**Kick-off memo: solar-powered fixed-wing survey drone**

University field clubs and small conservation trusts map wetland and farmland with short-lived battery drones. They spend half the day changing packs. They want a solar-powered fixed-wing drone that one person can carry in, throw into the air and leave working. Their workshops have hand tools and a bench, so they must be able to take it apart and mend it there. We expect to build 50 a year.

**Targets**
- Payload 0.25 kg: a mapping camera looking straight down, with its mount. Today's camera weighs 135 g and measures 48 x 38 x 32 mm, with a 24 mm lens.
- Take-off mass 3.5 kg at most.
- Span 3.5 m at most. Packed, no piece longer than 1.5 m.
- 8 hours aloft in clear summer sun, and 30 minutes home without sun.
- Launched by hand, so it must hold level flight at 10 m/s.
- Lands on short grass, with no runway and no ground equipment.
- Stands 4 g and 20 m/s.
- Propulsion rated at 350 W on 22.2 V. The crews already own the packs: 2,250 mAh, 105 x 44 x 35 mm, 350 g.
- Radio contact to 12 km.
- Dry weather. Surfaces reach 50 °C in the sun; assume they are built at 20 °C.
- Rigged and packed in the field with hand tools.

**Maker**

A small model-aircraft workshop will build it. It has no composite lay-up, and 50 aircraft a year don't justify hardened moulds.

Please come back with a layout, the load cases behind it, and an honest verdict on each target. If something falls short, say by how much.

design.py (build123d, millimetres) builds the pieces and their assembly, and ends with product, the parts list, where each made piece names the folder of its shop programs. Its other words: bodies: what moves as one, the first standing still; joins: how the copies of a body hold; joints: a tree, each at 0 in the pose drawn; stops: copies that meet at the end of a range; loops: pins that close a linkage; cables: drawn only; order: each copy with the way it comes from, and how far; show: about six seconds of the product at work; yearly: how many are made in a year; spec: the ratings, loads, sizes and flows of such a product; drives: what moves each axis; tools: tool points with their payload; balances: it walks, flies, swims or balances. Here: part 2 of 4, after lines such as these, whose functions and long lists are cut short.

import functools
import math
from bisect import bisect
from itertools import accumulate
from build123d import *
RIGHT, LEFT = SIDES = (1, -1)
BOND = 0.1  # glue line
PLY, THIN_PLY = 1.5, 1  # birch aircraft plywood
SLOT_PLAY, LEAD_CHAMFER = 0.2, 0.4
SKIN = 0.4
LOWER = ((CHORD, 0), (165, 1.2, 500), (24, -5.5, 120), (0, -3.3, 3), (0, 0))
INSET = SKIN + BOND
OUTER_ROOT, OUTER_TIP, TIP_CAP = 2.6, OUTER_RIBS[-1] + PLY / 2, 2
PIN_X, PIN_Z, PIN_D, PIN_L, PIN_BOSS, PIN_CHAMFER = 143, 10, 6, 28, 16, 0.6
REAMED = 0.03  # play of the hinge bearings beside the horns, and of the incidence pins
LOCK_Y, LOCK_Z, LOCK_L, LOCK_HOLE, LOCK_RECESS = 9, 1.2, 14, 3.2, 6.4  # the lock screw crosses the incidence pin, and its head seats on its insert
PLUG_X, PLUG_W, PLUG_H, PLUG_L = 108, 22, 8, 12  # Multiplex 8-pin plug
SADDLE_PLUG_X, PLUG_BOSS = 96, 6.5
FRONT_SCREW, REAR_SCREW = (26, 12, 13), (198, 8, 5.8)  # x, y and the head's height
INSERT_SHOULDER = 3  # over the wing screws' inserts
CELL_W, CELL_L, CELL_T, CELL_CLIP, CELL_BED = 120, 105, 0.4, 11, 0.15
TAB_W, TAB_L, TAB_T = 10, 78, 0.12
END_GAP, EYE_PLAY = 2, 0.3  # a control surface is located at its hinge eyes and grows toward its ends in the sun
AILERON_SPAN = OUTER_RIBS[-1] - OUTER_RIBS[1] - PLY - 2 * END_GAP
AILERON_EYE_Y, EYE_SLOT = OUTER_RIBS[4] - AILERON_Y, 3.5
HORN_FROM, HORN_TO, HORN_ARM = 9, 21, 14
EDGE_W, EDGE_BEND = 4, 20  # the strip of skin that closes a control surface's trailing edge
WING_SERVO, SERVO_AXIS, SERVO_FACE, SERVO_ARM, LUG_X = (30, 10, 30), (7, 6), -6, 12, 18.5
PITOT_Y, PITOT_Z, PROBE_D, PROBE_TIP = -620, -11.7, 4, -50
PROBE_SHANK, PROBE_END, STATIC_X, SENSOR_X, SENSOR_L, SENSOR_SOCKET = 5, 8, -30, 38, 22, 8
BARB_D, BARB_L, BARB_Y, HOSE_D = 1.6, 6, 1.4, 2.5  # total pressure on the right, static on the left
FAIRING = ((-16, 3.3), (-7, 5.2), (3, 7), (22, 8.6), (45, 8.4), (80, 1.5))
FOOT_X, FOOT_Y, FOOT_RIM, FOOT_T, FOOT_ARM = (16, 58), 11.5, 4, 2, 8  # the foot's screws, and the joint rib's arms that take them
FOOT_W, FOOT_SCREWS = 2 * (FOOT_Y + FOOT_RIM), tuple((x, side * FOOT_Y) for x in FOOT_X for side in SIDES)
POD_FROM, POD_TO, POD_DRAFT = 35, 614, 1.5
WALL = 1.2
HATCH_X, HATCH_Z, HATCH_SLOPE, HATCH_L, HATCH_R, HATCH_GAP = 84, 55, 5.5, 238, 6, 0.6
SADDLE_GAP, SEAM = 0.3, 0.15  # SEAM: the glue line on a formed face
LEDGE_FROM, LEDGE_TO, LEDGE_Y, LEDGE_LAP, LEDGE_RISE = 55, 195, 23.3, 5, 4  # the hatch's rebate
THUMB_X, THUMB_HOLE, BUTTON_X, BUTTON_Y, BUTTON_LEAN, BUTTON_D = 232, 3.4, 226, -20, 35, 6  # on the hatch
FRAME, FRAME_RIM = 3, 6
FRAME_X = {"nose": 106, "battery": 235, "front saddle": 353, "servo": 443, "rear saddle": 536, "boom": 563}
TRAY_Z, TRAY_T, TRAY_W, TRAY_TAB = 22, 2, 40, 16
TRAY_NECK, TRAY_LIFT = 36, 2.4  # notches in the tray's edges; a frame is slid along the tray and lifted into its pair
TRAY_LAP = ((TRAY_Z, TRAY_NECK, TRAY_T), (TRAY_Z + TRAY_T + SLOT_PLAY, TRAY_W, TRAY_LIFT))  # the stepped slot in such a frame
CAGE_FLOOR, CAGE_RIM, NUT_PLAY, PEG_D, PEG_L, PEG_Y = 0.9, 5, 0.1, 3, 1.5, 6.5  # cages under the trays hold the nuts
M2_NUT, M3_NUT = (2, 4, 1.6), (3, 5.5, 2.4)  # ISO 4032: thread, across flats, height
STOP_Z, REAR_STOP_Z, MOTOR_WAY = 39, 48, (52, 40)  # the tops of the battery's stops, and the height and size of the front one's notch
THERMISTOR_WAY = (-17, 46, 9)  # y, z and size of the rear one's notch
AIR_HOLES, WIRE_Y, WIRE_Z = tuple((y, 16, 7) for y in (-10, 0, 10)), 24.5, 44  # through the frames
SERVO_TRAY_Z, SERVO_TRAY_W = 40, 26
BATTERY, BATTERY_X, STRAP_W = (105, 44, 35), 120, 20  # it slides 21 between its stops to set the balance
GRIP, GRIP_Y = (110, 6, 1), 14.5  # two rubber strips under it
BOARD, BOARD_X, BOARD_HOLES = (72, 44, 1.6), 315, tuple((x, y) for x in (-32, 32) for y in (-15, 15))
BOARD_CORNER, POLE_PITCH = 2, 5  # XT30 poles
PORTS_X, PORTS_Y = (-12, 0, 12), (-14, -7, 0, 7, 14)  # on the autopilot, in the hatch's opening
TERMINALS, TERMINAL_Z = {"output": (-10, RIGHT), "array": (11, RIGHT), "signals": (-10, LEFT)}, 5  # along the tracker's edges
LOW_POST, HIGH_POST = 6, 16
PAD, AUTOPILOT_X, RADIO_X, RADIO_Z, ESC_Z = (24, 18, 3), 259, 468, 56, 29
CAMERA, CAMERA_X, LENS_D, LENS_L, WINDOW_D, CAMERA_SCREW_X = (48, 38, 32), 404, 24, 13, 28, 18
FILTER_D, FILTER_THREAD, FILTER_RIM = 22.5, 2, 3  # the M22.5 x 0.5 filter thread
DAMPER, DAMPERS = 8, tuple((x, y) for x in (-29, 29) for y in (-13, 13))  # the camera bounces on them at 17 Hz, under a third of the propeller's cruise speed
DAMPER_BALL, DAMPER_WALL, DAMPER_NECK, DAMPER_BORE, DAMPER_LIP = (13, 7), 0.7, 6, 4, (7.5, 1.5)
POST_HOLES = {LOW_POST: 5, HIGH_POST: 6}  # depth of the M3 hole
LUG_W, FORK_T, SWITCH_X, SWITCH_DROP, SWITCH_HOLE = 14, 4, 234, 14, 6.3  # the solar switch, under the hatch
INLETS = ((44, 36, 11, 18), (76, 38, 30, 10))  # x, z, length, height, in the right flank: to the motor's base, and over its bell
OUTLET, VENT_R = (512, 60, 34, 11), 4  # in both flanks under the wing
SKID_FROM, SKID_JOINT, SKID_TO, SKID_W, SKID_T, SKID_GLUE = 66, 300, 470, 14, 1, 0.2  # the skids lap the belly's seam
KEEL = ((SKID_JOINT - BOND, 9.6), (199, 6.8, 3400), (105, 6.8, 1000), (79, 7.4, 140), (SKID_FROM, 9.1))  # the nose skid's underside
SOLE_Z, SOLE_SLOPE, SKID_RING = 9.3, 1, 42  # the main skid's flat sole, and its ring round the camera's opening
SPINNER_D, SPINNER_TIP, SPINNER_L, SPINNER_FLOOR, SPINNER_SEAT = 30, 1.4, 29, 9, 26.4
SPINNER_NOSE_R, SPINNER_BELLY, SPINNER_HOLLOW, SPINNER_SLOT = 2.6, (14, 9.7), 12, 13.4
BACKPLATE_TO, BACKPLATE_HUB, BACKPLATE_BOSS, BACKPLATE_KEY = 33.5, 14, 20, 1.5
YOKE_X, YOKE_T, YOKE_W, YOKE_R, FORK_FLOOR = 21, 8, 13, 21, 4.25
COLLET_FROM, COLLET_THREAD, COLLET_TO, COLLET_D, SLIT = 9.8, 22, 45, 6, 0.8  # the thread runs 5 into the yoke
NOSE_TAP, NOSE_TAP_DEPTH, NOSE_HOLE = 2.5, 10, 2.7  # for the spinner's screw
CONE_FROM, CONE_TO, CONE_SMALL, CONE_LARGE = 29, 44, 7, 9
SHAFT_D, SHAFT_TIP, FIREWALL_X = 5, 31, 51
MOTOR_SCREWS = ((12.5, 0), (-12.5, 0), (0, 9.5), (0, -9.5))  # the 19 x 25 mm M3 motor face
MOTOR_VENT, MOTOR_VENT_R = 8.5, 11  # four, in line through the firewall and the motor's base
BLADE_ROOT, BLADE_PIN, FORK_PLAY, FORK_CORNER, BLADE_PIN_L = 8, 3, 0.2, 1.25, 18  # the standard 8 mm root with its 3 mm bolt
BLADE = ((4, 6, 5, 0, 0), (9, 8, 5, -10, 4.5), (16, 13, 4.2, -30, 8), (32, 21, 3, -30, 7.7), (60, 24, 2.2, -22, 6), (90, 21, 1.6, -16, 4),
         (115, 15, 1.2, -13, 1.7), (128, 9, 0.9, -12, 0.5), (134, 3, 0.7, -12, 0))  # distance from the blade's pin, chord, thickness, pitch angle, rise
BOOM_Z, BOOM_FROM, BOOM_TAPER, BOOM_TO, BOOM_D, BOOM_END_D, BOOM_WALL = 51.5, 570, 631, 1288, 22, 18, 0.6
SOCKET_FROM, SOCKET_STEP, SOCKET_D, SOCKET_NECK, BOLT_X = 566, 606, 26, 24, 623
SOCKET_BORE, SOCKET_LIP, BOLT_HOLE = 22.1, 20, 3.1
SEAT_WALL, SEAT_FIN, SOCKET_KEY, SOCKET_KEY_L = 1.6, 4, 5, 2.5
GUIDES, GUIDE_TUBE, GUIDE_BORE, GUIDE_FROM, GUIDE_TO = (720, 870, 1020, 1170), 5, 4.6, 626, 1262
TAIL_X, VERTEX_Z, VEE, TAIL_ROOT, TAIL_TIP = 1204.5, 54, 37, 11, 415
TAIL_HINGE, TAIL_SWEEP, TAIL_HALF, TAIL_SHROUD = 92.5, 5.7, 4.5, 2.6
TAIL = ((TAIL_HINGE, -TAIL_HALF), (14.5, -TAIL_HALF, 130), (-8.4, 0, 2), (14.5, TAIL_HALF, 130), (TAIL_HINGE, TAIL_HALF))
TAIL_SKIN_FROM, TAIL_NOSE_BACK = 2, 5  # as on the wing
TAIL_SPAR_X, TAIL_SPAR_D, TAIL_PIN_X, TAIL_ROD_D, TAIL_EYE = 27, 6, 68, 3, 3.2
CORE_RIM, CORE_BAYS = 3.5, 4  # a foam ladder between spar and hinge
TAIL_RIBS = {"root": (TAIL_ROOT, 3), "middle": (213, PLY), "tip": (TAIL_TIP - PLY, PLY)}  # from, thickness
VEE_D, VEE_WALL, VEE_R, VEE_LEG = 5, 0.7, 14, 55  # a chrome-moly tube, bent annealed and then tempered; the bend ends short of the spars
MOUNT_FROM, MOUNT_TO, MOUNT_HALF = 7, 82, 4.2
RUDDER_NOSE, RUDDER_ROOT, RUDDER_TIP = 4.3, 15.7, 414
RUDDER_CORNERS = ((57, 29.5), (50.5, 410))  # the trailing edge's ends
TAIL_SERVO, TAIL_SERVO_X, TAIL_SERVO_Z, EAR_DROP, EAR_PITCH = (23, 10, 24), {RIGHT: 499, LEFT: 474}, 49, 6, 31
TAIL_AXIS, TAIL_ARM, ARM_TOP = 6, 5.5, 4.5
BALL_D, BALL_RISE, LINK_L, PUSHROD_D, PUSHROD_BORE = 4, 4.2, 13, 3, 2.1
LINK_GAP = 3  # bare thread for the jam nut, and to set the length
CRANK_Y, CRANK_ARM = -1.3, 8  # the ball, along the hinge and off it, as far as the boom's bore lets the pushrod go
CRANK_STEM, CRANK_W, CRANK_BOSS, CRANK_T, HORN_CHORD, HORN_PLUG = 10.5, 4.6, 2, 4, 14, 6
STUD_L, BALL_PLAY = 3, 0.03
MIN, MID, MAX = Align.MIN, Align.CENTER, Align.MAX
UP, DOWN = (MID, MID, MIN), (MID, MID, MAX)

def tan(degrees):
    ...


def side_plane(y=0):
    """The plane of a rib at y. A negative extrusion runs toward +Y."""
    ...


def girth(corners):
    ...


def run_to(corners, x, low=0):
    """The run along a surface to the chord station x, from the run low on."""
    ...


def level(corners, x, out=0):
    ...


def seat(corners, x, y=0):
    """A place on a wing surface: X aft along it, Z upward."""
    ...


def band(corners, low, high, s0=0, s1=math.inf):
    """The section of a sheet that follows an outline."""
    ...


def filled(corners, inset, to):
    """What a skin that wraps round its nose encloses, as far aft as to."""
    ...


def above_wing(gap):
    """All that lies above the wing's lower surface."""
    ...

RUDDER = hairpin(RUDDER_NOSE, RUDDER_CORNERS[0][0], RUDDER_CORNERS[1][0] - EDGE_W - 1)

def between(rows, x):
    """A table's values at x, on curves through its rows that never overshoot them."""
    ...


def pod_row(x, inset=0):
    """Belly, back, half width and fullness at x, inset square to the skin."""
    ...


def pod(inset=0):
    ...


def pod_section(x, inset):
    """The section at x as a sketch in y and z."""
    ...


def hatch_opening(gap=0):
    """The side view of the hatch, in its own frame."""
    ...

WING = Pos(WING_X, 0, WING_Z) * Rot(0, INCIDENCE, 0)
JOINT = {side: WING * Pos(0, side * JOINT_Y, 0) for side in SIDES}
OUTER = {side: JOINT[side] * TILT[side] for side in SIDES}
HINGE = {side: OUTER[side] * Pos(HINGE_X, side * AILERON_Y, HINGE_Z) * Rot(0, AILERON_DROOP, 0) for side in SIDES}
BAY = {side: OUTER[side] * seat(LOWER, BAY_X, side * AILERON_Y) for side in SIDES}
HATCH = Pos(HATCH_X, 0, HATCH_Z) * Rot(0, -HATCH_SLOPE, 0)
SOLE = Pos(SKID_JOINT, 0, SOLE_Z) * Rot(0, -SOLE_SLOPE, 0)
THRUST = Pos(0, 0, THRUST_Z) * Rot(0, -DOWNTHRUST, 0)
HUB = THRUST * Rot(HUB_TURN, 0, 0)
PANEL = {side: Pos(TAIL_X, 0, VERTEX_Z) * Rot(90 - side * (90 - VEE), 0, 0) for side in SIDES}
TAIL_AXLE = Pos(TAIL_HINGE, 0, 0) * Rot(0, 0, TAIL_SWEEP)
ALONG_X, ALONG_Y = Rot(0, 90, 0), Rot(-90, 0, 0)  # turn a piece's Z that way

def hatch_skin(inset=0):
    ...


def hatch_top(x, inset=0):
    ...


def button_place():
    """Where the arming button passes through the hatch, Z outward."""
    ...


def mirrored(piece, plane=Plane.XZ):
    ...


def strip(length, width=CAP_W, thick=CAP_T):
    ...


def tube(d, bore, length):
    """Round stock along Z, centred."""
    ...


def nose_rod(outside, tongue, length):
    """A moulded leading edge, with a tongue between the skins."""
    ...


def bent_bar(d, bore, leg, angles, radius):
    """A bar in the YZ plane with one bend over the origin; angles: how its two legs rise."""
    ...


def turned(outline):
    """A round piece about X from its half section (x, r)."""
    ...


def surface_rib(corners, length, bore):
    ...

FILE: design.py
def make_pitot_probe():
    """Z runs aft. The nose's bore leads to one barb, the gallery under the four static holes to the other."""
    shank, barbs = FAIRING[0][0], [(0, side * BARB_Y) for side in SIDES]
    with BuildPart() as probe:
        with Locations((0, 0, shank)):
            Cylinder(PROBE_D / 2, shank - PROBE_TIP, align=DOWN)
            fillet(probe.edges().sort_by(Axis.Z)[0], 1.2)
            Cylinder(PROBE_SHANK / 2, PROBE_END - shank, align=UP)
        with Locations(*((*barb, PROBE_END) for barb in barbs)):
            Cylinder(BARB_D / 2, BARB_L, align=UP)
        Cylinder(0.5, -PROBE_TIP, align=DOWN, mode=Mode.SUBTRACT)
        Box(1.2, BARB_Y + 0.6, 1, align=(MID, MIN, MID), mode=Mode.SUBTRACT)
        with BuildSketch(Plane.XY.offset(STATIC_X - 1)):
            Circle(1.5)
            Circle(0.9, mode=Mode.SUBTRACT)
        extrude(amount=shank - STATIC_X + 4, mode=Mode.SUBTRACT)
        with Locations(*(Rot(0, 0, 90 * k) * Pos(1.2, 0, STATIC_X) * ALONG_X for k in range(4))):
            Cylinder(0.3, PROBE_D, align=UP, mode=Mode.SUBTRACT)
        with Locations((*barbs[0], 0), (*barbs[1], shank + 2)):
            Cylinder(0.45, -PROBE_TIP, align=UP, mode=Mode.SUBTRACT)
    return probe.part


def make_pitot_hose():
    return rod(HOSE_D, SENSOR_X - SENSOR_L / 2 - PROBE_END - 0.6, BARB_D, UP)


def unit(length, width, height, sockets=(), corner=1.5):
    """A cased unit on z = 0, with the sockets (x, y, length, width) of its keyed plugs on top."""
    with BuildPart() as case:
        Box(length, width, height, align=UP)
        fillet(case.edges().filter_by(Axis.Z), corner)
        for x, y, along, across in sockets:
            with Locations((x, y, height)):
                Box(along, across, 1.5, align=UP)
    return case.part


def make_airspeed_sensor():
    with BuildPart() as sensor:
        add(unit(SENSOR_L, 10, 5.5, [(SENSOR_SOCKET, 0, 4, 7)], 0.5))
        with Locations(*(Pos(-SENSOR_L / 2, side * BARB_Y, 3.45) * ALONG_X for side in SIDES)):
            Cylinder(BARB_D / 2, BARB_L, align=DOWN)
            Cylinder(0.45, 2 * BARB_L, mode=Mode.SUBTRACT)
    return sensor.part


# Pod

def vent(x, z, length, height):
    with BuildSketch() as opening:
        with Locations((x, z)):
            RectangleRounded(length, height, VENT_R)
    return side_plane() * opening.sketch


@functools.cache
def pod_half():
    with BuildPart() as half:
        add(pod())
        add(pod(WALL), mode=Mode.SUBTRACT)
        with Locations((POD_FROM, SEAM / 2, 0)):
            Box(POD_TO - POD_FROM, 50, 120, align=MIN, mode=Mode.INTERSECT)
        extrude(HATCH * (side_plane() * hatch_opening(HATCH_GAP)), 50, both=True, mode=Mode.SUBTRACT)
        extrude(WING * (side_plane() * above_wing(SADDLE_GAP)), 50, both=True, mode=Mode.SUBTRACT)
        extrude(vent(*OUTLET), 50, both=True, mode=Mode.SUBTRACT)
        with Locations((CAMERA_X, 0, 0)):
            Cylinder(WINDOW_D / 2, 30, align=UP, mode=Mode.SUBTRACT)
    return half.part


def make_right_pod_half():
    with BuildPart() as half:
        add(pod_half())
        for inlet in INLETS:
            extrude(vent(*inlet), 50, both=True, mode=Mode.SUBTRACT)
    return half.part


def make_left_pod_half():
    return mirrored(pod_half())


def make_hatch():
    with BuildPart() as hatch:
        add(hatch_skin())
        add(hatch_skin(WALL), mode=Mode.SUBTRACT)
        extrude(side_plane() * hatch_opening(), 50, both=True, mode=Mode.INTERSECT)
        with Locations((THUMB_X, 0, 0)):
            Cylinder(THUMB_HOLE / 2, 30, align=UP, mode=Mode.SUBTRACT)
        with Locations(button_place()):
            Cylinder(BUTTON_D / 2 + BOND, 10, mode=Mode.SUBTRACT)
    return hatch.part


def make_right_hatch_ledge():
    """Bonded inside the opening's edge. It leans in with the skin, and so leads the hatch to its seat."""
    with BuildPart() as ledge:
        with Locations((LEDGE_FROM, LEDGE_Y, -LEDGE_LAP)):
            Box(LEDGE_TO - LEDGE_FROM, 10, LEDGE_LAP + LEDGE_RISE, align=MIN)
        add(hatch_skin(WALL + BOND), mode=Mode.INTERSECT)
    return ledge.part


def make_left_hatch_ledge():
    return mirrored(make_right_hatch_ledge())


def make_hatch_tongue():
    with BuildPart() as tongue:
        with Locations((-8, 0, hatch_top(-8, WALL) - 2.5)):
            Box(26, 12, 20, align=(MIN, MID, MIN))
        add(hatch_skin(WALL + BOND), mode=Mode.INTERSECT)
    return tongue.part


def make_hatch_lug():
    """Takes the hatch's screw; the solar switch's nut clamps its fork."""
    front, top = THUMB_X - 4.5, hatch_top(THUMB_X, WALL)
    with BuildPart() as lug:
        with BuildSketch(side_plane(-LUG_W / 2)):
            with Locations((front, top - SWITCH_DROP - 7)):
                Rectangle(16, SWITCH_DROP + 7, align=MIN)
            SlotCenterPoint((front, top - SWITCH_DROP), (SWITCH_X, top - SWITCH_DROP), SWITCH_HOLE, mode=Mode.SUBTRACT)
        extrude(amount=-FORK_T)
        with Locations((front, 0, top - 6)):
            Box(22, LUG_W, 20, align=(MIN, MID, MIN))
        add(hatch_skin(WALL + BOND / 2), mode=Mode.INTERSECT)
        with Locations((THUMB_X, 0, top)):
            Cylinder(2, 14, mode=Mode.SUBTRACT)  # M3 insert
    return lug.part


def make_thumb_screw():
    with BuildPart() as screw:
        Cylinder(3, 5, align=UP)
        chamfer(screw.edges().sort_by(Axis.Z)[-1], 0.6)
        Cylinder(1.5, 6, align=DOWN)
    return screw.part


def make_arming_button():
    with BuildPart() as button:
        Cylinder(BUTTON_D / 2, 3.6, align=UP)
        fillet(button.edges().sort_by(Axis.Z)[-1], 1)
        Cylinder(BUTTON_D / 2, 6, align=DOWN)
    return button.part


def make_solar_switch():
    with BuildPart() as switch:
        Box(13, 8, 13, align=DOWN)
        Cylinder(3, 9, align=UP)
        Cylinder(1.4, 18, align=UP)
    return switch.part


def make_firewall():
    with BuildPart() as wall:
        add(section(THRUST.inverse() * pod(WALL + BOND), Plane.YZ.offset(FIREWALL_X), mode=Mode.PRIVATE))
        extrude(amount=FRAME, dir=(1, 0, 0))
        with BuildSketch(Plane.YZ.offset(FIREWALL_X)):
            Circle(4.5)
            with Locations(*MOTOR_SCREWS):
                Circle(1.6)
            with PolarLocations(MOTOR_VENT_R, 4, 45):
                Circle(MOTOR_VENT / 2)  # cooling air
        extrude(amount=FRAME, mode=Mode.SUBTRACT)
    return wall.part


def frame_window(x, floor, roof=100):
    """A frame's opening, with a flat floor."""
    with BuildSketch() as window:
        add(pod_section(x, WALL + FRAME_RIM))
        with Locations((0, floor)):
            Rectangle(80, roof - floor, align=(MID, MIN), mode=Mode.INTERSECT)
    return window.sketch


def ply_frame(name, top, windows=(), slots=(), holes=()):
    """A frame across the pod. slots: (z, width, height); holes: (y, z, d)."""
    x = FRAME_X[name]
    smallest = min((x, x + FRAME), key=lambda at: pod_row(at)[1] - pod_row(at)[0])
    with BuildPart() as frame:
        with BuildSketch(Plane.YZ):
            add(pod_section(smallest, WALL + 1.5 * BOND))
            Rectangle(80, top, align=(MID, MIN), mode=Mode.INTERSECT)
            for floor, roof in windows:
                add(frame_window(x, floor, roof), mode=Mode.SUBTRACT)
            for z, width, height in slots:
                with Locations((0, z)):
                    Rectangle(width + SLOT_PLAY, height + SLOT_PLAY, align=(MID, MIN), mode=Mode.SUBTRACT)
            for y, z, d in holes:
                with Locations((y, z)):
                    Circle(d / 2, mode=Mode.SUBTRACT)
        extrude(amount=FRAME)
    return frame.part


def make_nose_frame():
    """The battery's forward stop. With the controller peeled off, the motor is drawn back over its notch and tipped out through the hatch."""
    return ply_frame("nose", STOP_Z, slots=[(TRAY_Z, TRAY_TAB, TRAY_T)], holes=[*AIR_HOLES, (0, *MOTOR_WAY)])


def make_battery_frame():
    """The battery's rear stop: a wall behind the pack, held in the tray's notches."""
    return ply_frame("battery", REAR_STOP_Z, slots=TRAY_LAP, holes=[*AIR_HOLES, THERMISTOR_WAY])


def make_servo_bulkhead():
    return ply_frame("servo", 74, [(TRAY_Z + 6, SERVO_TRAY_Z - 4), (SERVO_TRAY_Z + 7, 100)], [(TRAY_Z, TRAY_TAB, TRAY_T), (SERVO_TRAY_Z, TRAY_TAB, FRAME)])


def make_boom_seat():
    """Fills the pod's tail cone on the servo tray's tongue; the socket stops on its wall, and two keys set the tail upright."""
    x, length = FRAME_X["boom"], SOCKET_STEP - 2 - FRAME_X["boom"]
    with BuildPart() as block:
        with BuildSketch(Plane.YZ.offset(x)):
            with Locations((0, BOOM_Z)):
                Circle(SOCKET_NECK / 2 + SEAT_WALL)
                Rectangle(SEAT_FIN, 80)
                Rectangle(80, SEAT_FIN / 2)
        extrude(amount=length)
        with Locations((x, 0, BOOM_Z)):
            Box(FRAME, 80, 80, align=(MIN, MID, MID))
        add(pod(WALL + BOND), mode=Mode.INTERSECT)
        with Locations(Pos(x + length, 0, BOOM_Z) * ALONG_X):
            CounterSinkHole((SOCKET_NECK + BOND) / 2, SOCKET_NECK / 2 + LEAD_CHAMFER, length - FRAME, 90)
        with Locations((SOCKET_FROM, 0, BOOM_Z)):
            Box(SOCKET_KEY_L - 0.3, SOCKET_NECK + 1, SOCKET_KEY - BOND, align=(MIN, MID, MID))
        with Locations(Pos(x, 0, BOOM_Z) * ALONG_X):
            Cylinder(SOCKET_LIP / 2, length, align=UP, mode=Mode.SUBTRACT)
        with Locations((x, 0, SERVO_TRAY_Z - BOND)):
            Box(FRAME, TRAY_TAB + SLOT_PLAY, FRAME + 2 * BOND, align=(MIN, MID, MIN), mode=Mode.SUBTRACT)
    return block.part


def insert_place(screw, side):
    return WING * Pos(screw[0], side * screw[1], level(LOWER, screw[0]) - INSERT_SHOULDER)


def saddle_frame(name, screw, reach, window, slots):
    """A ring that hangs the pod on two M4 inserts, set from below against a shoulder. reach: where its head begins and ends."""
    x = FRAME_X[name]
    floor = (WING * seat(LOWER, screw[0])).position.Z - 9
    with BuildPart() as frame:
        with Locations((x, 0, 0)):
            Box(FRAME, 80, 100, align=(MIN, MID, MIN))
        extrude(Plane.YZ.offset(x) * frame_window(x, window, floor - 2), FRAME, mode=Mode.SUBTRACT)
        for z, width, height in slots:
            with Locations((x, 0, z)):
                Box(FRAME, width + SLOT_PLAY, height + SLOT_PLAY, align=(MIN, MID, MIN), mode=Mode.SUBTRACT)
        with Locations((x + reach[0], 0, floor)):
            Box(reach[1] - reach[0], 80, 20, align=(MIN, MID, MIN))
        add(pod(WALL + BOND), mode=Mode.INTERSECT)
        extrude(WING * (side_plane() * above_wing(0)), 50, both=True, mode=Mode.SUBTRACT)
        with Locations(*(insert_place(screw, side) for side in SIDES)):
            Cylinder(2.15, 2 * INSERT_SHOULDER, align=UP, mode=Mode.SUBTRACT)
            Cylinder(2.5, 8, align=DOWN, mode=Mode.SUBTRACT)
    return frame.part


def make_front_saddle():
    return saddle_frame("front saddle", FRONT_SCREW, (0, 13), TRAY_Z + TRAY_T + TRAY_LIFT, TRAY_LAP)


def make_rear_saddle():
    return saddle_frame("rear saddle", REAR_SCREW, (-10, FRAME), SERVO_TRAY_Z + 7, [(SERVO_TRAY_Z, TRAY_TAB, FRAME)])


def tabbed(front, rear, width):
    """A tray's outline between two frames, with a tab into each."""
    with BuildSketch() as outline:
        with Locations(((FRAME_X[front] + FRAME + FRAME_X[rear]) / 2, 0)):
            Rectangle(FRAME_X[rear] - FRAME_X[front] - FRAME, width)
            Rectangle(FRAME_X[rear] - FRAME_X[front] + FRAME, TRAY_TAB)
    return outline.sketch


BATTERY_MIDDLE = BATTERY_X + BATTERY[0] / 2
BOARD_CAGES = sorted({BOARD_X + x for x, _ in BOARD_HOLES})


def make_equipment_tray():
    """Its notches place the battery's frame, the front saddle and the strap."""
    notches = [*((FRAME_X[name] + FRAME / 2, FRAME + SLOT_PLAY) for name in ("battery", "front saddle")), (BATTERY_MIDDLE, STRAP_W + 1)]
    with BuildPart() as tray:
        with BuildSketch():
            add(tabbed("nose", "servo", TRAY_W))
            for x, length in notches:
                with Locations(*((x, side * TRAY_W / 2) for side in SIDES)):
                    Rectangle(length, TRAY_W - TRAY_NECK, mode=Mode.SUBTRACT)
            with Locations(*((BOARD_X + x, y) for x, y in BOARD_HOLES)):
                Circle(1.6, mode=Mode.SUBTRACT)
            with Locations(*((x, side * PEG_Y) for x in BOARD_CAGES for side in SIDES)):
                Circle((PEG_D + SLOT_PLAY) / 2, mode=Mode.SUBTRACT)
            with Locations(*((CAMERA_X + x, y) for x, y in DAMPERS)):
                Circle(DAMPER_NECK / 2, mode=Mode.SUBTRACT)
            with Locations((CAMERA_X, 0)):
                Circle(WINDOW_D / 2, mode=Mode.SUBTRACT)
            with Locations((BATTERY_X + 22, 0), (BATTERY_X + BATTERY[0] - 22, 0)):
                SlotOverall(34, 22, mode=Mode.SUBTRACT)
            with Locations((BOARD_X, 0)):
                SlotOverall(54, 22, mode=Mode.SUBTRACT)
        extrude(amount=TRAY_T)
    return tray.part


def tail_servo_place(side):
    """The two servos stand staggered, with their outputs toward each other."""
    return Pos(TAIL_SERVO_X[side], 0, TAIL_SERVO_Z) * Rot(0, 0, 90 + 90 * side)


EARS = tuple(Pos(-TAIL_AXIS + way * EAR_PITCH / 2, 0, -EAR_DROP) for way in SIDES)
EARS_X = tuple((tail_servo_place(side) * ear).position.X for side in SIDES for ear in EARS)
SERVO_CAGE, SERVO_WELLS = sum(EARS_X) / len(EARS_X), tuple(TAIL_SERVO_X[side] + side * TAIL_AXIS for side in SIDES)


def make_servo_tray():
    with BuildPart() as tray:
        with BuildSketch():
            add(tabbed("servo", "rear saddle", SERVO_TRAY_W))
            add(tabbed("rear saddle", "boom", TRAY_TAB))
            with Locations(*((x, 0) for x in SERVO_WELLS)):
                Rectangle(TAIL_SERVO[0] + 0.4, TAIL_SERVO[1] + 0.4, mode=Mode.SUBTRACT)
            with Locations(*((x, 0) for x in EARS_X)):
                Circle(1.2, mode=Mode.SUBTRACT)
            with Locations(*((SERVO_CAGE, side * PEG_Y) for side in SIDES)):
                Circle((PEG_D + SLOT_PLAY) / 2, mode=Mode.SUBTRACT)
        extrude(amount=FRAME)
    return tray.part


def nut_cage(length, width, size, nuts, turn=0, wells=()):
    """Pegged and bonded under a tray. Its hexagon pockets have floors, so that the nuts neither turn nor drop."""
    d, across, height = size
    with BuildPart() as cage:
        with BuildSketch():
            RectangleRounded(length, width, 2)
            with Locations(*nuts):
                Circle(d / 2 + SLOT_PLAY, mode=Mode.SUBTRACT)
            for x in wells:
                with Locations((x, 0)):
                    Rectangle(TAIL_SERVO[0] + 0.8, TAIL_SERVO[1] + 0.8, mode=Mode.SUBTRACT)
        extrude(amount=-height - SLOT_PLAY - CAGE_FLOOR)
        with BuildSketch():
            with Locations(*nuts):
                RegularPolygon((across + NUT_PLAY) / 2, 6, major_radius=False, rotation=turn)
        extrude(amount=-height - SLOT_PLAY, mode=Mode.SUBTRACT)
        with Locations(*((0, side * PEG_Y) for side in SIDES)):
            Cylinder(PEG_D / 2, PEG_L, align=UP)
        chamfer(cage.edges().group_by(Axis.Z)[-1], LEAD_CHAMFER)
    return cage.part


def make_board_nut_cage():
    return nut_cage(2 * CAGE_RIM, TRAY_W, M3_NUT, [(0, y) for _, y in BOARD_HOLES[:2]])


def make_servo_nut_cage():
    return nut_cage(max(EARS_X) - min(EARS_X) + 2 * CAGE_RIM, 2 * (PEG_Y + PEG_D), M2_NUT, [(x - SERVO_CAGE, 0) for x in EARS_X], 90, [x - SERVO_CAGE for x in SERVO_WELLS])


def make_nose_skid():
    half = ((SKID_FROM + 1, SKID_W / 4), (KEEL[2][0], SKID_W / 2), (SKID_JOINT + 1, SKID_W / 2))
    with BuildPart() as skid:
        extrude(side_plane() * band(KEEL, -SKID_T, 0), SKID_W, both=True)
        with BuildSketch():
            Polygon(*((x, -y) for x, y in half), *half[::-1], align=None)
        extrude(amount=20, mode=Mode.INTERSECT)
    return skid.part


def make_belly_skid():
    """The aircraft rests and slides on its flat sole, which runs past the centre of gravity and round the camera's opening."""
    lens, end = CAMERA_X - SKID_JOINT, SKID_TO - SKID_JOINT
    half = ((0, SKID_W / 2), (lens - SKID_RING, SKID_W / 2), (lens - 8, SKID_RING / 2), (lens + 8, SKID_RING / 2), (end, SKID_W / 2))
    with BuildPart() as skid:
        with BuildSketch() as sole:
            Polygon(*((x, -y) for x, y in half), *half[::-1], align=None)
            fillet(sole.vertices().sort_by(Axis.X)[2:-2], 20)
            with Locations((lens, 0)):
                Circle(WINDOW_D / 2 + 0.5, mode=Mode.SUBTRACT)
        extrude(amount=12)
        add(SOLE.inverse() * pod(-SKID_GLUE), mode=Mode.SUBTRACT)
    return skid.part


def make_camera_window():
    """Screws into the lens, 7 above the skid's sole; its shoulder is at z = 0."""
    with BuildPart() as window:
        Cylinder(LENS_D / 2, FILTER_RIM, align=DOWN)
        Cylinder(FILTER_D / 2, FILTER_THREAD, align=UP)
        with Locations((0, 0, -1)):
            Cylinder(FILTER_D / 2 - 1, FILTER_RIM, align=DOWN, mode=Mode.SUBTRACT)
    return window.part


def make_camera_cradle():
    with BuildPart() as cradle:
        with BuildSketch():
            RectangleRounded(*(2 * (reach + DAMPER_NECK) for reach in DAMPERS[-1]), DAMPER_NECK)
            Circle(LENS_D / 2 + 0.2, mode=Mode.SUBTRACT)
            with Locations(*DAMPERS):
                Circle(DAMPER_NECK / 2, mode=Mode.SUBTRACT)
            with Locations(*((side * CAMERA_SCREW_X, 0) for side in SIDES)):
                Circle(1.6, mode=Mode.SUBTRACT)
        extrude(amount=TRAY_T)
    return cradle.part


def make_camera():
    with BuildPart() as camera:
        add(unit(*CAMERA, [(-16, 0, 4, 12)], 4))
        Cylinder(LENS_D / 2, LENS_L, align=DOWN)
        with Locations((0, 0, -LENS_L)):
            Cylinder(FILTER_D / 2, FILTER_THREAD + 1, align=UP, mode=Mode.SUBTRACT)
        with Locations(*((side * CAMERA_SCREW_X, 0, 0) for side in SIDES)):
            Cylinder(1.5, 6, align=UP, mode=Mode.SUBTRACT)
    return camera.part


def make_camera_damper():
    """A hollow ball, as it stands under the camera's weight, with a neck and a lip for each plate."""
    with BuildPart() as damper:
        with BuildSketch(Plane.XZ):
            with Locations((0, DAMPER / 2)):
                SlotOverall(*DAMPER_BALL)
                Rectangle(DAMPER_LIP[0], DAMPER)
                Rectangle(DAMPER_NECK, DAMPER + 2 * TRAY_T)
                with PolarLocations(DAMPER / 2 + TRAY_T, 2, 90):
                    Trapezoid(*DAMPER_LIP, 55, rotation=-90, align=(MID, MIN))
                SlotOverall(*(size - 2 * DAMPER_WALL for size in DAMPER_BALL), mode=Mode.SUBTRACT)
                Rectangle(DAMPER_BORE, 3 * DAMPER, mode=Mode.SUBTRACT)
            split(bisect_by=Plane.YZ)
        revolve(axis=Axis.Z)
    return damper.part


def post(height):
    """A hexagon spacer with an M3 stud below and an M3 hole above."""
    with BuildPart() as part:
        with BuildSketch():
            RegularPolygon(2.75, 6, major_radius=False)
        extrude(amount=height)
        Cylinder(1.5, 6, align=DOWN)
        with Locations((0, 0, height)):
            Hole(1.5, POST_HOLES[height])
    return part.part


def make_low_standoff():
    return post(LOW_POST)


def make_high_standoff():
    return post(HIGH_POST)


def make_power_board():
    with BuildPart() as board:
        with BuildSketch():
            RectangleRounded(*BOARD[:2], BOARD_CORNER)
            with Locations(*BOARD_HOLES):
                Circle(1.6, mode=Mode.SUBTRACT)
        extrude(amount=BOARD[2])
    return board.part


def make_solar_tracker():
    with BuildPart() as tracker:
        add(make_power_board())
        with Locations((0, 0, BOARD[2])):
            Box(18, 18, 9, align=UP)  # choke
            with GridLocations(44, 14, 2, 2):
                Cylinder(4, 9, align=UP)
            with Locations(*((x, side * (BOARD[1] / 2 - 5)) for x, side in TERMINALS.values())):
                Box(12, 8, 7, align=UP)
    return tracker.part


def make_battery():
    return unit(*BATTERY, corner=3)


def make_battery_grip():
    with BuildPart() as grip:
        with BuildSketch():
            RectangleRounded(*GRIP[:2], 1)
        extrude(amount=GRIP[2])
    return grip.part


def make_battery_strap():
    half = ((TRAY_NECK / 2, -TRAY_T - GRIP[2]), (BATTERY[1] / 2, 0), (BATTERY[1] / 2, BATTERY[2]))
    with BuildPart() as strap:
        with BuildSketch(Plane.YZ):
            bundle = Polygon(*half, *((-y, z) for y, z in half[::-1]), align=None)
            offset(amount=1)
            add(bundle, mode=Mode.SUBTRACT)
            with Locations(half[-1]):
                Rectangle(3, 2, align=(MAX, MIN))
            with Locations((half[-1][0] - 3, half[-1][1])):
                Rectangle(1, 1, align=(MAX, MIN), mode=Mode.SUBTRACT)
            with Locations((half[-1][0], half[-1][1] + 1 + BOND)):
                Rectangle(BATTERY[1], 1, align=(MAX, MIN))  # the free end, which laps the other
        extrude(amount=STRAP_W / 2, both=True)
    return strap.part


def make_foam_pad():
    with BuildPart() as pad:
        with BuildSketch():
            RectangleRounded(*PAD[:2], 2)
        extrude(amount=PAD[2])
    return pad.part


def make_motor_controller():
    return unit(40, 18, 7)


def make_autopilot():
    return unit(36, 42, 12, [(x, y, 9, 4) for x in PORTS_X for y in PORTS_Y], 3)


def make_satellite_receiver():
    return unit(26, 26, 8, corner=3)


def make_telemetry_radio():
    return unit(36, 20, 6)


def make_cellular_modem():
    return unit(40, 22, 6)


def make_control_receiver():
    return unit(26, 16, 4.5)


# Motor and propeller

def make_motor_stator():
    """Base, bearing tube and wound stack; the face is at z = 0 and the shaft points to +Z."""
    with BuildPart() as stator:
        Cylinder(17.5, 7, align=DOWN)
        chamfer(stator.edges().sort_by(Axis.Z)[-1], 1.5)
        Cylinder(6, 10, align=DOWN)
        with Locations((0, 0, -10)):
            Cylinder(14, 20, align=DOWN)
        with PolarLocations(MOTOR_VENT_R, 4, 45):
            Cylinder(MOTOR_VENT / 2, 8, align=DOWN, mode=Mode.SUBTRACT)
            with Locations((0, 0, -2.5)):
                Box(10, MOTOR_VENT - 1, 5, align=(MIN, MID, MAX), mode=Mode.SUBTRACT)  # between the base's spokes, out over the bell
        with BuildSketch(Plane.XY.offset(-9)):
            with PolarLocations(11, 12):
                Rectangle(7, 1.8)  # between the windings
        extrude(amount=-22, mode=Mode.SUBTRACT)
        Hole(SHAFT_D / 2 + 0.02)
        with Locations(*MOTOR_SCREWS):
            Hole(1.5, 6)
    return stator.part


def make_motor_rotor():
    with BuildPart() as rotor:
        with Locations((0, 0, -7.5)):
            Cylinder(17.5, 29, align=DOWN)
        chamfer(rotor.edges().sort_by(Axis.Z)[0], 2)
        Cylinder(14.3, 33, align=DOWN, mode=Mode.SUBTRACT)
        with Locations((0, 0, -30.05)):
            Cylinder(4.5, 4, align=DOWN)
            Cylinder(SHAFT_D / 2, 30.05 + FIREWALL_X + FRAME - SHAFT_TIP, align=UP)
        with Locations((0, 0, 0.05)):
            Cylinder(3.8, 0.7, align=UP)  # circlip
        with PolarLocations(9.5, 6):
            Cylinder(3, 80, mode=Mode.SUBTRACT)
    return rotor.part


# Half sections (x, r) of the bought hub's round parts
COLLET = ((COLLET_FROM, COLLET_D / 2 - 0.7), (COLLET_FROM + 0.7, COLLET_D / 2), (CONE_FROM - 0.5, COLLET_D / 2), (CONE_FROM, CONE_SMALL / 2),
          (CONE_TO, CONE_LARGE / 2), (COLLET_TO, CONE_LARGE / 2))
YOKE_FRONT, YOKE_BACK, BACKPLATE_END = YOKE_X - YOKE_T / 2, YOKE_X + YOKE_T / 2, CONE_TO - 1.5

BACKPLATE_FRONT = ((YOKE_BACK - BACKPLATE_KEY, BACKPLATE_BOSS / 2), (SPINNER_L - 2, BACKPLATE_BOSS / 2), (SPINNER_L - 2, SPINNER_SEAT / 2 - 0.43),
                   (SPINNER_L - 1.6, SPINNER_SEAT / 2 - 0.03), (SPINNER_L, SPINNER_SEAT / 2 - 0.03), (SPINNER_L, SPINNER_D / 2))
BACKPLATE_REAR = ((BACKPLATE_END, BACKPLATE_HUB / 2), (BACKPLATE_TO, BACKPLATE_HUB / 2), (BACKPLATE_TO, SPINNER_D / 2))
BACKPLATE_BORE = ((BACKPLATE_END, (CONE_LARGE - (CONE_LARGE - CONE_SMALL) * (CONE_TO - BACKPLATE_END) / (CONE_TO - CONE_FROM)) / 2),
                  (CONE_FROM, CONE_SMALL / 2), (YOKE_BACK - BACKPLATE_KEY, CONE_SMALL / 2))
SPINNER_OUTSIDE = ((SPINNER_TIP, SPINNER_NOSE_R), SPINNER_BELLY, (SPINNER_L, SPINNER_D / 2))  # an arc
SPINNER_INSIDE = ((SPINNER_L, SPINNER_SEAT / 2), (SPINNER_L - 3, SPINNER_SEAT / 2), (SPINNER_FLOOR, SPINNER_HOLLOW / 2))
SLOT_FLOOR, KEY_W, YOKE_HOLE = YOKE_FRONT - 0.3, YOKE_W + 0.1, COLLET_D + 0.03


def make_collet():
    with BuildPart() as collet:
        add(turned([(COLLET_FROM, 0), *COLLET, (COLLET_TO, 0)]))
        with Locations(Pos(COLLET_TO, 0, 0) * ALONG_X):
            CounterSinkHole(SHAFT_D / 2, SHAFT_D / 2 + LEAD_CHAMFER, COLLET_TO - SHAFT_TIP + 1, 90)
        with Locations(Pos(COLLET_FROM, 0, 0) * Rot(0, -90, 0)):
            Hole(NOSE_TAP / 2, NOSE_TAP_DEPTH)
        with Locations((SHAFT_TIP, 0, 0)):
            Box(20, SLIT, 20, align=(MIN, MID, MID), mode=Mode.SUBTRACT)
    return collet.part


def make_backplate():
    with BuildPart() as plate:
        add(turned([*BACKPLATE_FRONT, *BACKPLATE_REAR[::-1], *BACKPLATE_BORE]))
        with Locations((YOKE_BACK, 0, 0)):
            Box(5, KEY_W, 40, align=(MAX, MID, MID), mode=Mode.SUBTRACT)  # keys the yoke
    return plate.part


def make_yoke():
    with BuildPart() as yoke:
        with BuildSketch(side_plane()):
            SlotCenterToCenter(2 * YOKE_R, YOKE_T, rotation=90)
        extrude(amount=YOKE_W / 2, both=True)
        with BuildSketch(Plane.YZ):
            with GridLocations(0, 2 * (YOKE_R - FORK_FLOOR + 10), 1, 2):
                RectangleRounded(BLADE_ROOT + FORK_PLAY, 20, FORK_CORNER)
        extrude(amount=YOKE_T, both=True, mode=Mode.SUBTRACT)
        with Locations(Pos(YOKE_T / 2, 0, 0) * ALONG_X):
            CounterSinkHole(YOKE_HOLE / 2, YOKE_HOLE / 2 + LEAD_CHAMFER, YOKE_T, 90)
        with Locations(*(Pos(0, YOKE_W / 2, side * YOKE_R) * ALONG_Y for side in SIDES)):
            Hole(BLADE_PIN / 2 + 0.02, YOKE_W)
    return yoke.part


def make_spinner():
    with BuildPart() as spinner:
        with BuildSketch():
            with BuildLine():
                ThreePointArc(*SPINNER_OUTSIDE)
                Polyline(SPINNER_OUTSIDE[-1], *SPINNER_INSIDE, (SPINNER_FLOOR, NOSE_HOLE / 2), (SPINNER_TIP, NOSE_HOLE / 2), SPINNER_OUTSIDE[0])
            make_face()
        revolve(axis=Axis.X)
        with Locations((SLOT_FLOOR, 0, 0)):
            Box(20, SPINNER_SLOT, 40, align=(MIN, MID, MID), mode=Mode.SUBTRACT)
    return spinner.part


def blade_section(radius):
    chord, thick, pitch, rise = between(BLADE, radius)
    points = [Vector(0, chord / 2 * math.cos(k * math.pi / 6), thick / 2 * math.sin(k * math.pi / 6)) for k in range(12)]
    return Pos(radius, 0, rise) * Rot(pitch, 0, 0) * Wire([Edge.make_spline(points, periodic=True, parameters=list(range(13)))])


def make_blade():
    """The pin's axis is Y, the span X; the heel of the root stops it when it is open."""
    with BuildPart() as blade:
        with BuildSketch(side_plane()):
            Circle(4)
            Rectangle(4, 4, align=(MAX, MIN))
            Rectangle(6.5, 8, align=(MIN, MID))
        extrude(amount=BLADE_ROOT / 2, both=True)
        chamfer(blade.edges().filter_by(Plane.XZ), 0.8)
        add(Solid.make_loft([blade_section(radius) for radius in range(BLADE[0][0], BLADE[-1][0] + 1, 5)]))
        with Locations(ALONG_Y):
            Cylinder(BLADE_PIN / 2 + 0.02, 2 * BLADE_ROOT, mode=Mode.SUBTRACT)
    return blade.part


# Boom and tail

def boom_radius(x):
    return (BOOM_D + (BOOM_END_D - BOOM_D) * max(x - BOOM_TAPER, 0) / (BOOM_TO - BOOM_TAPER)) / 2


def boom_body(grown, past=0):
    return turned([(BOOM_FROM - past, 0), *((x, boom_radius(x) + grown) for x in (BOOM_FROM - past, BOOM_TAPER, BOOM_TO + past)), (BOOM_TO + past, 0)])


def vee(offset, reach=30):
    """The region above the tail joiner's centre line, raised by offset, in y and z from the boom's axis."""
    apex = VERTEX_Z - BOOM_Z + offset / math.cos(math.radians(VEE))
    with BuildSketch() as region:
        Polygon((0, apex), (reach, apex + reach * tan(VEE)), (-reach, apex + reach * tan(VEE)), align=None)
        fillet(region.vertices().sort_by(Axis.Y)[0], VEE_R - offset)
    return region.sketch


TAIL_PINS = tuple(Pos(0, 0, -BOOM_Z) * PANEL[side] * Pos(TAIL_PIN_X, 4, 0) * ALONG_Y for side in SIDES)  # from the boom's axis


def make_boom():
    with BuildPart() as boom:
        add(boom_body(0))
        add(boom_body(-BOOM_WALL, 1), mode=Mode.SUBTRACT)
        with Locations((BOLT_X, 0, 0)):
            Cylinder(BOLT_HOLE / 2, 30, mode=Mode.SUBTRACT)
        extrude(Plane.YZ.offset(TAIL_X + TAIL_SPAR_X) * vee(-VEE_D / 2 - BOND), VEE_D / 2 + BOND, both=True, mode=Mode.SUBTRACT)
        with Locations(*TAIL_PINS):
            Cylinder(1.55, 10, align=UP, mode=Mode.SUBTRACT)
    return boom.part


def make_boom_post():
    """Keeps the bolt from crushing the boom. Its flange carries the guide tubes, so that the bolt clocks them and their discs."""
    with BuildPart() as part:
        with BuildSketch(Plane.YZ):
            Circle(BOOM_D / 2 - BOOM_WALL - BOND / 2)
            Rectangle(5.4, BOOM_D, mode=Mode.INTERSECT)
        extrude(amount=GUIDE_FROM - BOLT_X + 1, both=True)
        with BuildSketch(Plane.YZ.offset(GUIDE_FROM - BOLT_X)):
            Circle(BOOM_D / 2 - BOOM_WALL - BOND / 2)
        extrude(amount=FRAME)
        with BuildSketch(Plane.YZ.offset(GUIDE_FROM - BOLT_X)):
            with Locations(*rod_ways(GUIDE_FROM + FRAME / 2)):
                Circle((GUIDE_TUBE + BOND) / 2)
        extrude(amount=FRAME, mode=Mode.SUBTRACT)
        Cylinder(BOLT_HOLE / 2 + 0.1, BOOM_D, mode=Mode.SUBTRACT)
    return part.part


SOCKET_OUTSIDE = ((BOOM_TAPER, SOCKET_D / 2 - 0.5), (BOOM_TAPER - 0.5, SOCKET_D / 2), (SOCKET_STEP, SOCKET_D / 2), (SOCKET_STEP - 2, SOCKET_NECK / 2), (SOCKET_FROM, SOCKET_NECK / 2))
SOCKET_INSIDE = ((BOOM_TAPER, SOCKET_BORE / 2 + 0.5), (BOOM_TAPER - 0.5, SOCKET_BORE / 2), (BOOM_FROM, SOCKET_BORE / 2), (BOOM_FROM, SOCKET_LIP / 2))


def make_boom_socket():
    with BuildPart() as socket:
        add(turned([*SOCKET_OUTSIDE, (SOCKET_FROM, SOCKET_LIP / 2), *SOCKET_INSIDE[::-1]]))
        with Locations((BOLT_X, 0, 0)):
            Cylinder(BOLT_HOLE / 2, 30, mode=Mode.SUBTRACT)
        with Locations((SOCKET_FROM, 0, 0)):
            Box(SOCKET_KEY_L, SOCKET_D, SOCKET_KEY, align=(MIN, MID, MID), mode=Mode.SUBTRACT)
    return socket.part


def servo_ball(side):
    return Pos(TAIL_SERVO_X[side], side * TAIL_ARM, TAIL_SERVO_Z + ARM_TOP + BALL_RISE)


def crank_ball(side):
    """Z points from the horn to the ball."""
    return PANEL[side] * TAIL_AXLE * Pos(0, CRANK_Y, -side * CRANK_ARM) * Rot(90, 0, 0)


def on_pushrod(side, x):
    a, b = servo_ball(side).position, crank_ball(side).position
    return a + (b - a) * ((x - a.X) / (b.X - a.X))


def rod_ways(x):
    """Where the pushrods pass x, from the boom's axis."""
    return [(on_pushrod(side, x).Y, on_pushrod(side, x).Z - BOOM_Z) for side in SIDES]


def guide(x):
    """A disc that is bonded on the two guide tubes before they go into the boom."""
    with BuildPart() as part:
        with BuildSketch(Plane.YZ):
            Circle(round(boom_radius(x) - BOOM_WALL - BOND, 1))
            with Locations(*rod_ways(x + PLY / 2)):
                Circle((GUIDE_TUBE + BOND) / 2, mode=Mode.SUBTRACT)
        extrude(amount=PLY)
    return part.part


def make_guide_tube():
    return rod(GUIDE_TUBE, GUIDE_TO - GUIDE_FROM, GUIDE_BORE, UP)


def make_first_guide():
    return guide(GUIDES[0])


def make_second_guide():
    return guide(GUIDES[1])


def make_third_guide():
    return guide(GUIDES[2])


def make_fourth_guide():
    return guide(GUIDES[3])


def make_tail_mount():
    """A saddle on the boom's end, with a root face for each panel; it shuts the joiner in."""
    top, low = ((Pos(0, 0, -BOOM_Z) * PANEL[RIGHT] * Pos(0, TAIL_ROOT, n)).position for n in (MOUNT_HALF, -MOUNT_HALF))
    half = [(top.Y, top.Z), (low.Y, low.Z), (low.Y - 0.6, 3)]
    with BuildPart() as mount:
        with BuildSketch(Plane.YZ.offset(TAIL_X + MOUNT_FROM)):
            Polygon(*half, *((-y, z) for y, z in half[::-1]), align=None)
        extrude(amount=MOUNT_TO - MOUNT_FROM, dir=(1, 0, 0))
        add(boom_body(BOND), mode=Mode.SUBTRACT)
        with BuildSketch(Plane.YZ.offset(TAIL_X + TAIL_SPAR_X)):
            Rectangle(40, 40)
            add(vee(VEE_D / 2 + BOND), mode=Mode.SUBTRACT)
        extrude(amount=VEE_D / 2 + BOND, both=True, mode=Mode.SUBTRACT)
        with Locations(*TAIL_PINS):
            Cylinder(1.6, 10, align=UP, mode=Mode.SUBTRACT)
    return mount.part


def make_tail_joiner():
    return bent_bar(VEE_D, VEE_D - 2 * VEE_WALL, VEE_LEG, (VEE, VEE), VEE_R)


def hinge_at(s):
    return TAIL_HINGE - s * tan(TAIL_SWEEP)


def make_stabiliser_skin():
    with BuildPart() as skin:
        extrude(side_plane(TAIL_ROOT) * band(TAIL, -SKIN, 0, run_to(TAIL, TAIL_SKIN_FROM, girth(TAIL) / 2)), TAIL_TIP - TAIL_ROOT, dir=(0, 1, 0))
        with Locations(TAIL_AXLE * Pos(-TAIL_SHROUD, 0, 0)):
            Box(TAIL_HINGE, 3 * TAIL_TIP, 20, align=(MIN, MID, MID), mode=Mode.SUBTRACT)
    return skin.part


def make_mirrored_stabiliser_skin():
    return mirrored(make_stabiliser_skin(), Plane.XY)


def make_tail_nose_rod():
    return nose_rod(filled(TAIL, 0, TAIL_SKIN_FROM - BOND), filled(TAIL, INSET, TAIL_NOSE_BACK), TAIL_TIP - TAIL_ROOT)


def tail_rib(name):
    start, thick = TAIL_RIBS[name]
    hinge = hinge_at(start + thick / 2)
    with BuildPart() as part:
        with BuildSketch(side_plane()):
            add(filled(TAIL, INSET, round(hinge - RUDDER_NOSE - 1)))
            Rectangle(2 * (TAIL_NOSE_BACK + BOND), 2 * TAIL_HALF, mode=Mode.SUBTRACT)
            with Locations((hinge - 4, 0)):
                SlotCenterToCenter(8, 2 * TAIL_EYE)
            with Locations((hinge, 0)):
                Circle(TAIL_ROD_D / 2 + thick * tan(TAIL_SWEEP) / 2 + 0.03, mode=Mode.SUBTRACT)
            with Locations((TAIL_SPAR_X, 0)):
                Circle((TAIL_SPAR_D + BOND) / 2, mode=Mode.SUBTRACT)
            if name == "root":
                with Locations((TAIL_PIN_X, 0)):
                    Circle(1.55, mode=Mode.SUBTRACT)
        extrude(amount=-thick)
    return part.part


def make_tail_root_rib():
    return tail_rib("root")


def make_tail_middle_rib():
    return tail_rib("middle")


def make_tail_tip_rib():
    return tail_rib("tip")


def tail_core(inner, outer):
    start, end, front = sum(TAIL_RIBS[inner]) + BOND, TAIL_RIBS[outer][0] - BOND, TAIL_SPAR_X + TAIL_SPAR_D / 2 + BOND
    pitch = (end - start - CORE_RIM) / CORE_BAYS

    def bay(a, b, rim):
        return (front + rim, a + rim), *((hinge_at(s) - RUDDER_NOSE - 1.5 - rim, s) for s in (a + rim, b - rim)), (front + rim, b - rim)

    with BuildPart() as core:
        with BuildSketch():
            Polygon(*bay(start, end, 0), align=None)
            for k in range(CORE_BAYS):
                Polygon(*bay(start + k * pitch, start + (k + 1) * pitch + CORE_RIM, CORE_RIM), align=None, mode=Mode.SUBTRACT)
        extrude(amount=TAIL_HALF - INSET, both=True)
    return core.part


def make_inner_tail_core():
    return tail_core("root", "middle")


def make_outer_tail_core():
    return tail_core("middle", "tip")


def make_tail_spar():
    return tube(TAIL_SPAR_D, VEE_D + 0.1, TAIL_TIP - TAIL_ROOT)


TAIL_ROD = tuple(s / math.cos(math.radians(TAIL_SWEEP)) for s in (TAIL_ROOT + 0.2, TAIL_TIP + TIP_CAP - 0.2))


def make_tail_hinge_rod():
    return tube(TAIL_ROD_D, PUSHROD_BORE, TAIL_ROD[1] - TAIL_ROD[0])


def make_tail_cap():
    hinge, end = hinge_at(TAIL_TIP + TIP_CAP / 2), (TAIL_AXLE * Pos(*RUDDER_CORNERS[1])).position.X
    with BuildPart() as cap:
        with BuildSketch(side_plane()):
            add(filled(TAIL, 0, hinge))
            Polygon((hinge, -TAIL_HALF), (end, -0.9), (end, 0.9), (hinge, TAIL_HALF), align=None)
            with Locations((hinge, 0)):
                Circle(TAIL_ROD_D / 2 + 0.15, mode=Mode.SUBTRACT)
        extrude(amount=-TIP_CAP)
    return cap.part


def rudder_plan(shift=0):
    """The ruddervator seen square to its chord, in the hinge's frame."""
    (x0, y0), (x1, y1) = RUDDER_CORNERS
    with BuildSketch() as plan:
        Polygon((-10, RUDDER_ROOT + shift), (1, RUDDER_ROOT + shift), (x0, y0 + shift), (x1, y1 + shift), (1, RUDDER_TIP + shift), (-10, RUDDER_TIP + shift), align=None)
    return plan.sketch


RUDDER_EYE = (TAIL_RIBS["middle"][0] + PLY / 2) / math.cos(math.radians(TAIL_SWEEP))


def make_ruddervator_skin():
    with BuildPart() as skin:
        extrude(side_plane() * band(RUDDER, -SKIN, 0), RUDDER_TIP + 5, dir=(0, 1, 0))
        extrude(rudder_plan(), 10, both=True, mode=Mode.INTERSECT)
        with Locations((1, RUDDER_EYE, 0)):
            Box(20, EYE_SLOT, 20, align=(MAX, MID, MID), mode=Mode.SUBTRACT)
    return skin.part


def make_ruddervator_rib():
    return surface_rib(RUDDER, 32, TAIL_ROD_D + 0.2)


EDGE_ENDS = tuple(Vector(x - EDGE_W / 2, y) for x, y in RUDDER_CORNERS)


def make_ruddervator_edge():
    return strip(round((EDGE_ENDS[1] - EDGE_ENDS[0]).length) - 1, EDGE_W, SKIN)


CRANK_FACE = CRANK_Y + BALL_RISE
CRANK_BACK, HORN_HALF = CRANK_FACE + CRANK_BOSS + CRANK_T, RUDDER_NOSE - INSET


def crank_outline():
    with BuildSketch() as crank:
        SlotCenterPoint((CRANK_STEM / 2, -CRANK_ARM / 2), (CRANK_STEM, 0), CRANK_W)
    return crank.sketch


def make_right_tail_horn():
    """The ruddervator's root rib and bearing, with a crank that reaches behind the boom's end."""
    with BuildPart() as horn:
        extrude(side_plane(RUDDER_ROOT) * crank_outline(), RUDDER_ROOT - CRANK_FACE - CRANK_BOSS)
        with Locations((0, CRANK_BACK, -HORN_HALF)):
            Box(4 * CRANK_STEM, RUDDER_ROOT, 2 * CRANK_ARM, align=(MID, MIN, MAX), mode=Mode.SUBTRACT)
        extrude(side_plane(RUDDER_ROOT) * filled(RUDDER, INSET, HORN_CHORD), -HORN_PLUG)
        with Locations(Pos(0, CRANK_FACE, -CRANK_ARM) * ALONG_Y):
            Cylinder(CRANK_W / 2, CRANK_BOSS, align=UP)
            Cylinder(1, CRANK_BOSS + CRANK_T, align=UP, mode=Mode.SUBTRACT)  # M2, for the ball stud
        with Locations(Pos(0, RUDDER_ROOT, 0) * ALONG_Y):
            Cylinder((TAIL_ROD_D + REAMED) / 2, HORN_PLUG, align=UP, mode=Mode.SUBTRACT)
    return horn.part


def make_left_tail_horn():
    return mirrored(make_right_tail_horn(), Plane.XY)


def make_tail_servo():
    length, thick, tall = TAIL_SERVO
    with BuildPart() as case:
        with Locations((-TAIL_AXIS, 0, 0)):
            Box(length, thick, tall, align=DOWN)
        with Locations((-TAIL_AXIS, 0, -EAR_DROP)):
            Box(EAR_PITCH + 5, thick, 1.5, align=UP)
        with Locations(*EARS):
            Cylinder(1.2, 4, mode=Mode.SUBTRACT)
        Hole(2.03, 5)
    return case.part


def make_tail_servo_arm():
    with BuildPart() as arm:
        Cylinder(2, 9.9, align=(MID, MID, MID))
        split(bisect_by=Plane.XY.offset(ARM_TOP), keep=Keep.BOTTOM)
        with Locations((0, 0, 0.05)):
            Cylinder(3, 2, align=UP)
        with BuildSketch(Plane.XY.offset(ARM_TOP)):
            SlotCenterPoint((0, TAIL_ARM / 2), (0, TAIL_ARM), 5)
            with Locations((0, TAIL_ARM)):
                Circle(1, mode=Mode.SUBTRACT)
        extrude(amount=-3)
    return arm.part


def make_ball_stud():
    with BuildPart() as stud:
        Sphere(BALL_D / 2)
        Cylinder(0.9, BALL_RISE, align=DOWN)
        with Locations((0, 0, -BALL_RISE)):
            Cylinder(1.8, 1, align=UP)
            Cylinder(1, STUD_L, align=DOWN)
    return stud.part


def make_ball_link():
    """The snap-on socket; its M2 shank points to +X."""
    with BuildPart() as link:
        Sphere(BALL_D / 2 + 0.9)
        split(bisect_by=Plane.XY.offset(-1), keep=Keep.TOP)
        with Locations(Pos(LINK_L, 0, 0) * ALONG_X):
            Cylinder(1.7, LINK_L - 2.2, align=DOWN)
            Hole(1, 8)
        Sphere((BALL_D + BALL_PLAY) / 2, mode=Mode.SUBTRACT)
    return link.part


def pushrod_length(side):
    return (crank_ball(side).position - servo_ball(side).position).length - 2 * (LINK_L + LINK_GAP)


def make_right_pushrod():
    return tube(PUSHROD_D, PUSHROD_BORE, pushrod_length(RIGHT))


def make_left_pushrod():
    return tube(PUSHROD_D, PUSHROD_BORE, pushrod_length(LEFT))


# Standard parts

def screw(d, length, head, height, shape="cap"):
    """The head bears on z = 0 and the shank points to -Z; a countersunk head's top is at z = 0."""
    with BuildPart() as part:
        Cylinder(d / 2, length, align=DOWN)
        if shape == "countersunk":
            Cone(d / 2, head / 2, (head - d) / 2, align=DOWN)
        else:
            Cylinder(head / 2, height, align=UP)
            fillet(part.edges().sort_by(Axis.Z)[-1], height * (0.1 if shape == "cap" else 0.75))
        with BuildSketch(Plane.XY.offset(height)):
            RegularPolygon(d * 0.36, 6)
        extrude(amount=-d * 0.4, mode=Mode.SUBTRACT)
    return part.part


def nut(d, across, height):
    with BuildPart() as part:
        with BuildSketch():
            RegularPolygon(across / 2, 6, major_radius=False)
            Circle(d / 2, mode=Mode.SUBTRACT)
        extrude(amount=height)
    return part.part


def lock_nut(d, across, hexagon, height):
    with BuildPart() as part:
        add(nut(d, across, hexagon))
        with Locations((0, 0, hexagon)):
            Cone(across * 0.47, across * 0.4, height - hexagon, align=UP)  # holds the nylon ring
        Hole(d / 2)
    return part.part


def rod(d, length, bore=0, align=DOWN):
    with BuildPart() as part:
        Cylinder(d / 2, length, align=align)
        if bore:
            Hole(bore / 2)
    return part.part


# Places

FLIP = Rot(180, 0, 0)


def outboard(side, x, s, z):
    return OUTER[side] * Pos(x, side * s, z)


def toward(start, end, up):
    """A place at start with X toward end, and Z as near to up as it can be."""
    x = (end - start).normalized()
    return Location(Plane(start, x_dir=x, z_dir=up - x * up.dot(x)))


def way(frame, x, y, z):
    """A direction of a frame, in the product's axes."""
    return (frame * Pos(x, y, z)).position - frame.position


def on_wall(x, z, side):
    half, on = pod_row(x, WALL)[2], pod_row(x + 1, WALL)[2]
    return Pos(x, side * half, z) * Rot(0, 0, side * math.degrees(math.atan(on - half))) * Rot(side * 90, 0, 0)


def under_hatch(x):
    top, on = hatch_top(x, WALL), hatch_top(x + 1, WALL)
    return HATCH * Pos(x, 0, top - 0.2) * Rot(0, -math.degrees(math.atan(on - top)), 0) * FLIP


def tab_places(cells):
    """Under each seam of a string, and under both its ends."""
    return [min(cells) - (CELL_W - TAB_W) / 2, *((a + b) / 2 for a, b in zip(cells, cells[1:])), max(cells) + (CELL_W - TAB_W) / 2]


TRAY_TOP = TRAY_Z + TRAY_T
BATTERY_Z = TRAY_TOP + GRIP[2]
TRACKER_Z = TRAY_TOP + LOW_POST
BOARD_Z = TRACKER_Z + BOARD[2] + HIGH_POST
CRADLE_Z = TRAY_TOP + DAMPER
PLUGS = [*(JOINT[side] * Pos(PLUG_X, 0, PIN_Z) * Rot(-90 * side, 0, 0) for side in SIDES), WING * seat(LOWER, SADDLE_PLUG_X) * Rot(0, 0, 90) * FLIP]
LOCKS = [JOINT[side] * Pos(PIN_X, -side * LOCK_Y, LOCK_Z) * FLIP for side in SIDES]
WING_SERVOS = {side: BAY[side] * Pos(SERVO_AXIS[0], SERVO_FACE, SERVO_AXIS[1]) * ALONG_Y for side in SIDES}
ARM_PIN = {side: (WING_SERVOS[side] * Pos(0, SERVO_ARM, -SERVO_FACE)).position for side in SIDES}
HORN_PIN = {side: (HINGE[side] * Pos(0, 0, -HORN_ARM)).position for side in SIDES}
CLEVISES = [toward(a[side], b[side], way(OUTER[side], 0, 1, 0)) for side in SIDES for a, b in ((ARM_PIN, HORN_PIN), (HORN_PIN, ARM_PIN))]
BALLS = [place(side) for side in SIDES for place in (servo_ball, crank_ball)]
LINKS = [toward(a(side).position, b(side).position, way(a(side), 0, 0, 1)) for side in SIDES for a, b in ((servo_ball, crank_ball), (crank_ball, servo_ball))]
RUDDERS = {side: PANEL[side] * TAIL_AXLE for side in SIDES}
FORKS = [HUB * Rot(turn, 0, 0) * Pos(YOKE_X, 0, YOKE_R) for turn in (0, 180)]
FORWARD = Rot(0, -90, 0)  # turns a piece's Z toward the nose
MOTOR = THRUST * Pos(FIREWALL_X + FRAME, 0, 0) * FORWARD * Rot(0, 0, 90)
SADDLE = WING * seat(LOWER, SADDLE_PLUG_X)
SENSOR = WING * Pos(SENSOR_X, PITOT_Y, PITOT_Z - 3.45)
PITOT_SCREWS = [WING * seat(LOWER, x, PITOT_Y + y) * Pos(0, 0, -FOOT_T) * FLIP for x, y in FOOT_SCREWS]
SWITCH = HATCH * Pos(SWITCH_X, FORK_T - LUG_W / 2, hatch_top(THUMB_X, WALL) - SWITCH_DROP) * Rot(90, 0, 0)
AILERON_RIBS = sorted(side * y for side in SIDES for y in (AILERON_EYE_Y + PLY + EYE_PLAY, AILERON_SPAN / 2 - PLY / 2))
RUDDER_EDGE = toward(sum(EDGE_ENDS, Vector()) / 2, EDGE_ENDS[1], Vector(0, 0, 1)) * Rot(0, 0, -90)
GUIDE_TUBES = [toward(on_pushrod(side, GUIDE_FROM), on_pushrod(side, GUIDE_TO), Vector(0, 0, 1)) * ALONG_X for side in SIDES]
